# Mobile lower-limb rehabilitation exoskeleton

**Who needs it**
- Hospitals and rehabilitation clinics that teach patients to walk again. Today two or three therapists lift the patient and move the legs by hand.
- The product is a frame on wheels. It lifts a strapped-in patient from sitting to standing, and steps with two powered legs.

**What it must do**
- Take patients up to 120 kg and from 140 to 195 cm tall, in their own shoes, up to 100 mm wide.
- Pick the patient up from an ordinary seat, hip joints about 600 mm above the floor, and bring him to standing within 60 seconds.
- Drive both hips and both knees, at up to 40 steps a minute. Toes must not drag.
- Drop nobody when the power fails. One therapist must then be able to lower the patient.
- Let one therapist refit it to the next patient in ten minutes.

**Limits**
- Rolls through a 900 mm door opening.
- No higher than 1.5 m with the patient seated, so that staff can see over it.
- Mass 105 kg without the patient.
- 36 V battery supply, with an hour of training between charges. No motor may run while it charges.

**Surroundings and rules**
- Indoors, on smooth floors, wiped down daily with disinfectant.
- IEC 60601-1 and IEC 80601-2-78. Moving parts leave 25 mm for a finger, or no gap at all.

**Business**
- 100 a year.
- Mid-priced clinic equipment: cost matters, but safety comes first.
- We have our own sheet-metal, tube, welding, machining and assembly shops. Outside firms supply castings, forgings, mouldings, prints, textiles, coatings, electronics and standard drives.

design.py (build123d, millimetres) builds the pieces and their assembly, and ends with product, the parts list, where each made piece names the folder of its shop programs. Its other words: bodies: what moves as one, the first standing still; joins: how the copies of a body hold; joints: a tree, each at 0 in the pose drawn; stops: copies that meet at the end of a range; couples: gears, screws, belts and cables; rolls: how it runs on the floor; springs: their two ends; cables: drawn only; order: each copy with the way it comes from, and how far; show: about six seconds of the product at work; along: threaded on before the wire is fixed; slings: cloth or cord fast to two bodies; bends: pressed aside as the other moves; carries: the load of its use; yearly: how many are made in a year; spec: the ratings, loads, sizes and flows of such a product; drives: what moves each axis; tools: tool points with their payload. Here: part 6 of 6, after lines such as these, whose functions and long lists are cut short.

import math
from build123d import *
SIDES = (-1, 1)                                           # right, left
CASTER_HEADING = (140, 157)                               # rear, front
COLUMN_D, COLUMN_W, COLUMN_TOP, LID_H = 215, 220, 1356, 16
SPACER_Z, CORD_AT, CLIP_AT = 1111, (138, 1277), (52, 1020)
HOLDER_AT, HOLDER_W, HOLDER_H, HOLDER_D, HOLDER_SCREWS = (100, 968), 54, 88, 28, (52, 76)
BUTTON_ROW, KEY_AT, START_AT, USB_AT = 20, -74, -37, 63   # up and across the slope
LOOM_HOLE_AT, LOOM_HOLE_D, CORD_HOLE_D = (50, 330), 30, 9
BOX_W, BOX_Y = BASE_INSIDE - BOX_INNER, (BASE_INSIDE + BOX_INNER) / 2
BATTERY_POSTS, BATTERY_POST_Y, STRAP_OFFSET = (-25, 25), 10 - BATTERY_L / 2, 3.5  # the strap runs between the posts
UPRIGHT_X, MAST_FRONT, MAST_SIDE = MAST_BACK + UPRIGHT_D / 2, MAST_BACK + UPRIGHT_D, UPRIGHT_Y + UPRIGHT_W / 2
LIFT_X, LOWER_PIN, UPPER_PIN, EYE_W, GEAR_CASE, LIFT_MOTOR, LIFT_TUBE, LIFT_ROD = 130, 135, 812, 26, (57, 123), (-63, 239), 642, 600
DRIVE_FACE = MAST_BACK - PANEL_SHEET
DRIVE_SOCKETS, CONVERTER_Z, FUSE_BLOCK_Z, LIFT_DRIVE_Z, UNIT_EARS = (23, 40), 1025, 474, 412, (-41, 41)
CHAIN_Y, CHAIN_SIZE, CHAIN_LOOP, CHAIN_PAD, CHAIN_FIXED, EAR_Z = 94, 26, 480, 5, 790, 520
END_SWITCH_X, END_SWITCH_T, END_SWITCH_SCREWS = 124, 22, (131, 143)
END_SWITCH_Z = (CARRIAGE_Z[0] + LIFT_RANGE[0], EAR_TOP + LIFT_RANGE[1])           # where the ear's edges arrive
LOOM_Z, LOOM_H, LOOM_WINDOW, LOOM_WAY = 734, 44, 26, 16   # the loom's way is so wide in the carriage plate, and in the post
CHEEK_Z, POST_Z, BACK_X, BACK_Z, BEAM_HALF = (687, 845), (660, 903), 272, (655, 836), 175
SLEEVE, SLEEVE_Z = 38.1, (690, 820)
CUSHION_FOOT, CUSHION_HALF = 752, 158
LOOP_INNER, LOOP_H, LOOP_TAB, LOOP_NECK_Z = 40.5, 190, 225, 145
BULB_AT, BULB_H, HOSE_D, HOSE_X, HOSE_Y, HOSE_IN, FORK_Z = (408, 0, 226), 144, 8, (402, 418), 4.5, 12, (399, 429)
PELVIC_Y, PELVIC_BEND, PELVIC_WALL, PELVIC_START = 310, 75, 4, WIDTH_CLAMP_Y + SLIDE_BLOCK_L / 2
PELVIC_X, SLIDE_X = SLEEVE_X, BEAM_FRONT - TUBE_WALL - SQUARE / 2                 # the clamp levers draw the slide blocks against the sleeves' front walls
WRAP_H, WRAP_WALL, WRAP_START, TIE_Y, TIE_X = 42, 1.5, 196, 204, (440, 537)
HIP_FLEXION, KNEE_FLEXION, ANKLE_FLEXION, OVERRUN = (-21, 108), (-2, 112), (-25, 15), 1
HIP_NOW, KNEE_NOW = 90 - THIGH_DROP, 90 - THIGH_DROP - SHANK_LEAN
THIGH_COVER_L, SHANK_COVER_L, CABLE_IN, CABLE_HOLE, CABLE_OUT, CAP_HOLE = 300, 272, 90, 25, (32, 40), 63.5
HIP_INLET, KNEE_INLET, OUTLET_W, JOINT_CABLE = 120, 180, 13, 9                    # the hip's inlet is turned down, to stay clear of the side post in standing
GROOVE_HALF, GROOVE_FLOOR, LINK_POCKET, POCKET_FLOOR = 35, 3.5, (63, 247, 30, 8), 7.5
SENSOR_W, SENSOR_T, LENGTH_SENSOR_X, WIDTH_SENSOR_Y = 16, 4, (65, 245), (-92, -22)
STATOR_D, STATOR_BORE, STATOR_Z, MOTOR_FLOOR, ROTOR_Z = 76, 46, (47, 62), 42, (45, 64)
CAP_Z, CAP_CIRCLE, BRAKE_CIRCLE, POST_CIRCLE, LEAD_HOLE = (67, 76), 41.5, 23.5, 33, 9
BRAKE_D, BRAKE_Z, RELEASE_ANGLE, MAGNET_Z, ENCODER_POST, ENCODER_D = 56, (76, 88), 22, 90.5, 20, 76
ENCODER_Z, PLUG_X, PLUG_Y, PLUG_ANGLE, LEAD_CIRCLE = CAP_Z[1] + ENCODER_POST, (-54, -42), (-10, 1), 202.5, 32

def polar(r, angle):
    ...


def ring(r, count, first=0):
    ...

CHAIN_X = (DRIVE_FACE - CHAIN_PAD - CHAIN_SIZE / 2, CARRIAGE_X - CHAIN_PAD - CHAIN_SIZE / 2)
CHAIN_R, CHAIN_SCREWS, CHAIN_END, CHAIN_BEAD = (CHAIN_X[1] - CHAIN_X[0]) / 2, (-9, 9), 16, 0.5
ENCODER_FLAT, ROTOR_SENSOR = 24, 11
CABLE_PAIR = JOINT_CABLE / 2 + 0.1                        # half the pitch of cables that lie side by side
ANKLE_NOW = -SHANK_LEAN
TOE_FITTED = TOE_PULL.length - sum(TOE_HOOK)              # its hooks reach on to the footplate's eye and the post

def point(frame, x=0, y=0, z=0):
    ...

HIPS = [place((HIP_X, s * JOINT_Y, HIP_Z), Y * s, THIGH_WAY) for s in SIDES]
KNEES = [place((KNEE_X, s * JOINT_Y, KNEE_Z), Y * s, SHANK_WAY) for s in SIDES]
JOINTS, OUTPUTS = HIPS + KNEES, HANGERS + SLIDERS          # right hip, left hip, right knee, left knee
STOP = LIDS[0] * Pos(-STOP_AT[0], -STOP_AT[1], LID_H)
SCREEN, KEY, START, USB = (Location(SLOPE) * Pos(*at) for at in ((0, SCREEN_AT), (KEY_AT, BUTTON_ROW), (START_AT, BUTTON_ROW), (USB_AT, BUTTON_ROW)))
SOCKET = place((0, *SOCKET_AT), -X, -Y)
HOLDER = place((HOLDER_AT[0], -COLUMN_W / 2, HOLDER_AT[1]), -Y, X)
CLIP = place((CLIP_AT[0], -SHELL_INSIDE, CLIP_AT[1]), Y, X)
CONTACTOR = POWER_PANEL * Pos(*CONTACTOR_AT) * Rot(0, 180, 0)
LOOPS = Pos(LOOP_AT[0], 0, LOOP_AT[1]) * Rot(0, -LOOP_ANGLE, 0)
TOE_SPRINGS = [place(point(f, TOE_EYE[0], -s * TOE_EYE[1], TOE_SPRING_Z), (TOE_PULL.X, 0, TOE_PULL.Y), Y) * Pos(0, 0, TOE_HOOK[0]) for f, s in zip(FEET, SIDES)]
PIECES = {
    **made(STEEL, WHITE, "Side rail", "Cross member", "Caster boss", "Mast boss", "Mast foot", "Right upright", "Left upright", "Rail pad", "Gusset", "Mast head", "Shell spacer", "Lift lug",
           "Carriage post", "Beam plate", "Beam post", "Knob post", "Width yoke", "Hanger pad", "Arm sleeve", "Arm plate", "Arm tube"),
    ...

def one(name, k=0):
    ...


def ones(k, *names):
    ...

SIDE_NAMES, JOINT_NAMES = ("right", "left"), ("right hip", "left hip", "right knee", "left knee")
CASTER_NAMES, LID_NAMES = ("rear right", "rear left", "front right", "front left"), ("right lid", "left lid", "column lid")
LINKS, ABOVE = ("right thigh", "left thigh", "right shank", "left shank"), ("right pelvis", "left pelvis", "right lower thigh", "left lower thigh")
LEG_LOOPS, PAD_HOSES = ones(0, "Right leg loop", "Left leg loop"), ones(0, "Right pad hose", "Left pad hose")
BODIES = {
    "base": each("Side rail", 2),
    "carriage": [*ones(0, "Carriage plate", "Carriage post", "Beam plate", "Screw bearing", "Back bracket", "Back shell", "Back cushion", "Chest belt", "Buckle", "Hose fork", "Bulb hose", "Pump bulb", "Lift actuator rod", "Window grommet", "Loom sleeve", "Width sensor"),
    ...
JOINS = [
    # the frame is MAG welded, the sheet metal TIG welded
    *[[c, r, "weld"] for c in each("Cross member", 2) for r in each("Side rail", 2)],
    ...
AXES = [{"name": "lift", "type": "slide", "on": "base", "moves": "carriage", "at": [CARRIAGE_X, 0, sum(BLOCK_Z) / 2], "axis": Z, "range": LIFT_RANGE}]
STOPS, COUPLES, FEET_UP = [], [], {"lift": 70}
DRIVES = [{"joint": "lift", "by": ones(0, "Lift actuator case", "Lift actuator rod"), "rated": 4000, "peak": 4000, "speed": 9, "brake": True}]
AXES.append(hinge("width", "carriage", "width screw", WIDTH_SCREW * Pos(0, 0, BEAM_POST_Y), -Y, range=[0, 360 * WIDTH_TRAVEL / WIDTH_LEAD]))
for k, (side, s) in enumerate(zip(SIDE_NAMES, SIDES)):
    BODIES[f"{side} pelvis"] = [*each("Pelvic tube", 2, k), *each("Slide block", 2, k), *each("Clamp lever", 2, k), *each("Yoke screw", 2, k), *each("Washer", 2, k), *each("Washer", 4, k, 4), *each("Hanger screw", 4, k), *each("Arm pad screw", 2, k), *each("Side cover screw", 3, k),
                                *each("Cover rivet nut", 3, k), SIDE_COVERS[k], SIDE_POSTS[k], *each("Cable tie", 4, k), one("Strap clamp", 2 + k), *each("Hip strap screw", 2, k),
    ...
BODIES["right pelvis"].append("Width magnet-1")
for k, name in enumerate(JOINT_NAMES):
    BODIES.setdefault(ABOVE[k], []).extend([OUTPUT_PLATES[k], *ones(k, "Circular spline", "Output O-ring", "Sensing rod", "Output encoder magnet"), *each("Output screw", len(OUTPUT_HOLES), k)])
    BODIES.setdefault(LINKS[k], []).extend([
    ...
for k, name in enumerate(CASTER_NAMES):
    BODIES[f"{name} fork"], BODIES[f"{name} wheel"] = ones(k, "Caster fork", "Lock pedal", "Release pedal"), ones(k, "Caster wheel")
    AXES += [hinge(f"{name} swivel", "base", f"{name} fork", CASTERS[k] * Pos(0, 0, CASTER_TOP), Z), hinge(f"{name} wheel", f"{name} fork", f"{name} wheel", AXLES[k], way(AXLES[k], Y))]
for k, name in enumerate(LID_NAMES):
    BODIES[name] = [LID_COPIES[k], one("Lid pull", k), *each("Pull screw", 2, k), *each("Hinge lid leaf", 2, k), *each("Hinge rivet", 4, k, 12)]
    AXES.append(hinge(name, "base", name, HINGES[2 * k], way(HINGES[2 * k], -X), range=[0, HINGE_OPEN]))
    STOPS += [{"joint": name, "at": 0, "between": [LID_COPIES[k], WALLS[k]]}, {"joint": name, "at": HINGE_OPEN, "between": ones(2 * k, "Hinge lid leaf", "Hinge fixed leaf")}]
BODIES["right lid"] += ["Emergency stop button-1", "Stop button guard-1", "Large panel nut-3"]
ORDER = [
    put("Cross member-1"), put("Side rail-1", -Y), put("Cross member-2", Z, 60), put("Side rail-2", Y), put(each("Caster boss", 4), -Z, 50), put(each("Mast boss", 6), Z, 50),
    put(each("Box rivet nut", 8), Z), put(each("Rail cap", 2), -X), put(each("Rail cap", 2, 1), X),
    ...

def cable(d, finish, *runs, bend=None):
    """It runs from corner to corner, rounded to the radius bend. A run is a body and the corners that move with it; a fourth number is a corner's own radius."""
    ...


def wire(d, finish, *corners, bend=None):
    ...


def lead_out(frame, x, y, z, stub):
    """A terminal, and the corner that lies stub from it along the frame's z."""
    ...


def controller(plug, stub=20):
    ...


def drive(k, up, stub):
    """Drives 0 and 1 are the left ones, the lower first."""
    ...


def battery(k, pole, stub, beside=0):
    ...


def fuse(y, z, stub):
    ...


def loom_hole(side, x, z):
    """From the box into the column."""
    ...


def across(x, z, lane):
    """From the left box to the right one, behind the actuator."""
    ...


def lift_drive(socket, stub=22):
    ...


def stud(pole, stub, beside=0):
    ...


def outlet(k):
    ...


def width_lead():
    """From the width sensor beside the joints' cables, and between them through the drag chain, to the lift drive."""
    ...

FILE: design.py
def joint_cable(k):
    """From a drive through the drag chain, the carriage and the wrap into the hip; a knee's cable goes on through the thigh's cover.

    The bow in front of the beam is slack for the pelvic width, and the waves in the cover are slack for the thigh's length.
    """
    s, knee, side = SIDES[k % 2], k // 2, SIDE_NAMES[k % 2]
    pair, rank, hip = CABLE_PAIR * (1 - 2 * knee), (1, 3, 0, 2)[k], HIPS[k % 2]
    y, z, ahead, low = CHAIN_Y + CABLE_PAIR * s, LOOM_Z + CABLE_PAIR * (2 * rank - 3), 338 + 11 * rank, SLEEVE_Z[0] - 18.6
    socket = drive((3, 2, 1, 0)[k], 4, 42 + pair)
    lane, fixed, moving, over, under = socket[1].X, CHAIN_X[0] + pair, CHAIN_X[1] - pair, CHAIN_FIXED + 52 + pair, CHAIN_LOOP - CHAIN_R + pair
    runs = [("base", *socket, (lane, y, socket[1].Z), (lane, y, over, 32 + pair), (fixed, y, over, 32 + pair), (fixed, y, under, CHAIN_R - pair)),
            ("carriage", (moving, y, under, CHAIN_R - pair), (moving, y, 612), (196 - pair, y, 682), (196 - pair, y, z), (184.5, 48, z), (168, 0, z), (ahead, 0, z), (ahead, 0, low - 10)),
            (f"{side} pelvis", (PELVIC_X + pair, s * (135 + pair / 2), low - 10), (PELVIC_X + pair, s * BEAM_HALF, low - 7), (PELVIC_X + pair, s * WRAP_START, low), (PELVIC_X + pair, s * (PELVIC_Y - pair), low, PELVIC_BEND - pair),
             (634, s * (PELVIC_Y - pair), low))]
    height, plug, bend = CABLE_IN - pair, sum(PLUG_X) / 2, 3 * JOINT_CABLE
    runs.append((LINKS[k % 2], (*point(hip, -118, s * 57, height + 10), 34), (*point(hip, *polar(108, s * HIP_INLET), height), 34)))
    if not knee:
        return cable(JOINT_CABLE, "black", *runs, (LINKS[k], point(hip, *polar(42, s * HIP_INLET), height), point(hip, plug, PLUG_Y[k], height)), bend=bend)
    out_z = CABLE_OUT[1]
    inside = [(*polar(44, s * HIP_INLET), height), (28, s * 50, 84), (58, s * 14, 60), (100, -s * 50, 52), (156, s * 56, 46), (212, -s * 52, 42), (260, s * 32, out_z), (324, -s * 58, out_z), (316, -s * 136, 44)]
    arch = [point(KNEES[k % 2], x, -CABLE_PAIR, CABLE_IN) for x in (-138, PLUG_X[0])]
    return cable(JOINT_CABLE, "black", *runs, (LINKS[k % 2], *[point(hip, *p) for p in inside]), (LINKS[k], *arch), bend=bend)


def joint_leads(k):
    """Three phases of 1 mm2 and the thermistor's pair, brake, encoder board, length sensor."""
    x, s, at = PLUG_X[1], SIDES[k % 2], lambda *corners: (LINKS[k], *[point(JOINTS[k], *c) for c in corners])
    return [*[cable(2, "red", at((x, v, 87 + u), (u - LEAD_CIRCLE, v, 87 + u), (u - LEAD_CIRCLE, v, STATOR_Z[1] + 4)), bend=6) for u, v in ring(1.5, 4, 45)],
            cable(2, "blue", at((x, -7, 85), (-math.sqrt((BRAKE_D / 2) ** 2 - 7 ** 2), -7, 85))),
            cable(2.5, "grey", at((x, -2, ENCODER_Z - 1.3), (-ENCODER_FLAT + 2, -2, ENCODER_Z - 1.3))),
            cable(2.5, "grey", at((LENGTH_SENSOR_X[0] + 5, 0, POCKET_FLOOR + SENSOR_T), (LENGTH_SENSOR_X[0] + 5, 0, 56), *[(*polar(53, -s * a), 56) for a in range(30, 151, 30)], (-50, -4, 58), (-50, -4, CAP_Z[1] + 4)), bend=10)]


POWER_WIRE, BRANCH_CABLE, LIGHT_WIRE, SIGNAL_CABLE, SIGNAL_WIRE = 5, 7, 3, 4, 2   # 6 mm2, 2 x 1.5 mm2, 1.5 mm2
KEY_POLES, CONTACTOR_POLES = [lead_out(KEY, x, 0, -28, -22) for x in (-4, 4)], [lead_out(CONTACTOR, x, 0, 66, 30) for x in (13, -13)]
CONVERTER_X, CORD_Y, CORD_DOWN = DRIVE_FACE - 11, -COLUMN_W / 2 - 15, point(CLIP, 11, 0, 4)

# Rails
#   36 V drives: three 12 V 12 Ah lithium iron phosphate blocks in series, 40 A fuse, contactor, fuse block (26 A rated, 50 A for seconds), all in 6 mm2 with ring lugs on screw terminals.
#   From the block each drive has its own 1.5 mm2 pair: the servo drives (5.6 A rated, 11 A peak) on 15 A fuses, the lift drive (3.5 A, 5 A peak) on 7.5 A.
#   36 V control: 10 A fuse, key switch, converter. The charging socket (43.8 V, 3 A) lies on the same fuse.
#   The charger's plug ties the socket's third pole to minus, which shuts the converter off: contactor, enables and brakes have no supply while it is in.
#   24 V: converter, 10 A, to the controller board, which feeds brakes (1.2 A, through the drives), screen (0.35 A) and contactor coil (0.17 A). No motor lies on it.
#   5 V and 3.3 V: made on the controller board (0.2 A); each drive gives its encoder 5 V, 50 mA.
# Motors, brakes and sensors
#   Hip and knee motor (11 A peak), its thermistor, its brake, both encoders and the link's length sensor: one servo drive and one screened 9 mm hybrid cable for each joint
#   (3 x 1 mm2, 2 x 0.34 mm2, 6 pairs of 0.14 mm2), to the joint plug: 17 ways and the screen.
#   Lift motor (3.5 A rated), its Hall encoder, both end switches and the width sensor: the lift drive, which ramps it and limits it to 5 A. The actuator only pushes, so that it lowers by weight alone.
#   Pendant, start button: inputs, a plug each. Screen: RS-232 and 24 V, plug "screen"; the USB socket goes to the screen. Drives: CAN, enable and the brakes' 24 V, plug "drives".
#   Stop button: one break contact feeds the contactor's coil and the brakes, the other the enable inputs of all five drives; either stops all five motors.
#   The controller reads both, and the contactor's mirror contact, and doesn't start if they disagree.
#   Without power the red lever in the column's slot lowers the patient, and a push on each joint's cap frees its brake. At each start the drives try the brakes, and report one that was left open.
CABLES = [
    wire(POWER_WIRE, "red", *battery(1, "+", 23), fuse(6, 296, 0)[0]),
    wire(POWER_WIRE, "red", *battery(1, "-", 20), *battery(2, "+", 20)[::-1]),
    wire(POWER_WIRE, "red", *battery(2, "-", 49), (LOOM_HOLE_AT[0], BOX_Y + BATTERY_POST_Y, 322), *across(0, -8, 26), *battery(0, "+", 49)[::-1]),
    wire(POWER_WIRE, "red", *fuse(-6, 334, 26), *across(-7, 4, 16), (50, -162, 350), (90, -175, 355), (137, -175, 310), (137, -175, 256), CONTACTOR_POLES[0][0]),
    wire(POWER_WIRE, "red", CONTACTOR_POLES[1][0], (163, -140, 256), (163, -140, 326), (57, -140, 326), loom_hole(-1, 7, -4)[1], (45, -72, 400), *stud("+", 30)[::-1]),
    wire(POWER_WIRE, "black", *battery(0, "-", 57, -1.8), (50, -180, 330), loom_hole(-1, 0, 0)[1], (32, -76, 400), (18, -30, 420), *stud("-", 42)[::-1]),
    wire(BRANCH_CABLE, "black", *outlet(0), (31, 40, 545), (31, 40, 640), *drive(1, -34, 25)[::-1]),
    wire(BRANCH_CABLE, "black", *outlet(1), *drive(0, -34, 25)[::-1]),
    wire(BRANCH_CABLE, "black", *outlet(2), *lift_drive("supply", 35)[::-1]),
    wire(BRANCH_CABLE, "black", *outlet(3), (31, -14, 640), *drive(3, -34, 25)[::-1]),
    wire(BRANCH_CABLE, "black", *outlet(4), *drive(2, -34, 25)[::-1]),
    wire(6, "black", *lift_drive("motor", 20), (LIFT_X + LIFT_MOTOR[0] - 20, 0, LOWER_PIN + LIFT_MOTOR[1])),
    wire(LIGHT_WIRE, "red", *fuse(6, 350, 38), (55, 128, 335), loom_hole(1, 5, 5)[1], (34, 74, 420), (34, 74, 1040), *KEY_POLES[0][::-1]),
    wire(LIGHT_WIRE, "red", *KEY_POLES[1], (CONVERTER_X, 12, 1090), (CONVERTER_X, 12, CONVERTER_Z + 30)),
    wire(LIGHT_WIRE, "black", *stud("-", 50, 4.2), (10, -84, 520), (10, -84, 740), (10, -56, 1040), (50, -12, 1075), (CONVERTER_X, -12, 1075), (CONVERTER_X, -12, CONVERTER_Z + 30)),
    wire(5, "grey", (CONVERTER_X, 20, CONVERTER_Z - 30), (CONVERTER_X, 20, 975), (55, 50, 975), *controller("supply", 30)[::-1]),
    wire(LIGHT_WIRE, "red", *fuse(-6, 320, 26), *across(-7, -4, 9), (43, -176, 346), point(SOCKET, -4, 0, -26)),
    wire(LIGHT_WIRE, "black", *lead_out(SOCKET, 4, 0, -26, -50), (76, -240, 320), *battery(0, "-", 20, 2.4)[::-1]),
    wire(SIGNAL_WIRE, "blue", *lead_out(SOCKET, 0, 6, -26, -12), *loom_hole(-1, -6, 10), (10, -90, 380), (10, -90, 740), (10, -62, 1040), (60, -44, 1075), (CONVERTER_X, -24, 1075), (CONVERTER_X, -24, CONVERTER_Z + 30)),
    wire(SIGNAL_CABLE, "grey", *lead_out(CONTACTOR, 0, 19, 52, 22), (150, -200, 332), (57, -150, 332), loom_hole(-1, 7, 4)[1], (48, -94, 420), (48, -94, 800), (48, -70, 826), *controller("contactor", 36)[::-1]),
    cable(SIGNAL_CABLE, "grey", ("right lid", *lead_out(STOP, 0, 0, -40, -30)), ("base", (110, -255, 300), (100, -210, 300), (72, -160, 340), (52, -138, 340), loom_hole(-1, 0, 8)[1], (40, -100, 420), (40, -100, 820), *controller("stop", 44)[::-1])),
    *[wire(SIGNAL_CABLE, "black", (END_SWITCH_X, -MAST_SIDE - 12, z), (x, -MAST_SIDE - 12, z), (x, -MAST_SIDE - 12, lift_drive(socket)[0].Z), (52, -52, lift_drive(socket)[0].Z), *lift_drive(socket, 14)[::-1], bend=12)
      for z, socket, x in zip(END_SWITCH_Z, ("lower end", "upper end"), (84, 72))],
    wire(SIGNAL_CABLE, "violet", *controller("drives", 42), (42, -64, 815), *drive(3, 45, 14)[::-1]),
    wire(SIGNAL_CABLE, "violet", *drive(3, 31, 15), *drive(1, 45, 15)[::-1]),
    wire(SIGNAL_CABLE, "violet", *drive(1, 31, 15), (41, 2, 735), (41, 2, 650), *drive(0, 45, 15)[::-1]),
    wire(SIGNAL_CABLE, "violet", *drive(0, 31, 15), *drive(2, 45, 15)[::-1]),
    wire(SIGNAL_CABLE, "violet", *drive(2, 31, 15), (41, -30, 604), (41, -44, 530), (41, -44, 446), *lift_drive("bus", 25)[::-1]),
    wire(5, "grey", *controller("screen", 34), (50, -24, 1060), *lead_out(SCREEN, 24, -50, -22, -24)[::-1]),
    wire(SIGNAL_CABLE, "grey", *controller("start", 42), (42, -30, 1030), (42, 30, 1060), *lead_out(START, 0, 0, -28, -20)[::-1]),
    wire(SIGNAL_CABLE, "black", *lead_out(USB, 0, 0, -24, -22), *lead_out(SCREEN, USB_AT, -50, -22, -24)[::-1]),
    wire(SIGNAL_CABLE, "black", *controller("pendant"), (CORD_DOWN.X, CORD_DOWN.Y, 985), (CORD_DOWN.X, CORD_DOWN.Y, 1190), (76, -92, 1215), (CORD_AT[0], -92, 1215), (CORD_AT[0], -92, CORD_AT[1]), (CORD_AT[0], CORD_Y, CORD_AT[1], 12.5),
         *[(x, CORD_Y, z, r) for x, z, r in ((132, 1168, 400), (134, 1060, 300), (160, 950, 250), (118, 802, 30), (-23, 802, 18), (-36, 955, 400), (8, 1129, 60), (HOLDER_AT[0], 1138, 42))], point(HOLDER, 0, 127, 15)),
    width_lead(),
    *[joint_cable(k) for k in range(4)],
    *[lead for k in range(4) for lead in joint_leads(k)],
]


# ---------------------------------------------------------------- at work: it lifts the patient to standing, and steps

def pose(lift, right, left):
    """The lift's travel, and each leg's hip, knee and ankle flexion. The patient's weight lays a standing foot flat; the spring draws a swinging one up to its stop."""
    move = {"lift": lift}
    for side, (hip, knee, ankle) in zip(SIDE_NAMES, (right, left)):
        move.update({f"{side} hip": hip - HIP_NOW, f"{side} knee": knee - KNEE_NOW, f"{side} ankle": ankle - ANKLE_NOW})
    return move


TRAILING = {f"{name} swivel": 180 - CASTER_HEADING[k // 2] for k, name in enumerate(CASTER_NAMES)}
GAIT = [(24, 48, ANKLE_FLEXION[1]), (20, 4, ANKLE_FLEXION[1]), (-4, 4, 8), (-14, 10, ANKLE_FLEXION[1])]
STANDING, HALF_STEP, STEP = 368, 150, [(GAIT[n], GAIT[n - 2]) for n in range(4)]
SHOW = [{"move": pose(205, (58, 55, -3), (58, 55, -3)), "seconds": 0.9, "steady": True}, {"move": pose(330, (30, 30, 0), (30, 30, 0)), "seconds": 0.7, "steady": True},
        {"move": {**pose(STANDING, (2, 4, 2), (2, 4, 2)), **TRAILING}, "seconds": 0.6},
        *[{"move": {**pose(STANDING, *legs), "roll": HALF_STEP * (n + 1)}, "seconds": 0.55, "steady": True} for n, legs in enumerate(STEP * 2)]]

product = {
    "name": "Mobile lower-limb rehabilitation exoskeleton",
    "yearly": 100,
    "pieces": PIECES,
    "bodies": BODIES,
    "joins": JOINS,
    "joints": AXES,
    "stops": STOPS,
    "couples": COUPLES,
    "drives": DRIVES,
    "slings": [["Drag chain-1", "base", "carriage"], *[[c, "carriage", f"{side} {body}"] for k, side in enumerate(SIDE_NAMES) for c, body in ((one("Hanger strap", k), "pelvis"), (one("Hip strap", k), "pelvis"), (LEG_LOOPS[k], "thigh"))]],
    "bends": [ones(k, name, "Carriage cheek") for name in ("Slot brush", "Slot flap") for k in range(2)],
    "springs": [{"copy": one("Toe spring", k), "from": [f"{side} foot", point(TOE_SPRINGS[k])], "to": [f"{side} lower shank", point(TOE_SPRINGS[k], z=TOE_FITTED)]} for k, side in enumerate(SIDE_NAMES)],
    "tools": [{"on": LEG_LOOPS[1], "at": point(LOOPS, 30, LOOP_INNER, 35), "payload_kg": 120}],
    "carries": [{"on": LEG_LOOPS, "newtons": 1200}],
    "rolls": {"along": [1, 0, 0], "wheels": [[f"{name} wheel", one("Caster wheel", k)] for k, name in enumerate(CASTER_NAMES)]},
    "cables": CABLES,
    "order": ORDER,
    "show": SHOW,
    "spec": {"grams": 105000, "volts": 36,
             "flows": [{"of": "air", "bar": 0.3, "in": [BULB_AT[0], 0, BULB_AT[2] + BULB_H], "out": [x, s * HOSE_Y, CUSHION_FOOT], "bore": 2} for x, s in zip(HOSE_X, SIDES)]},
}
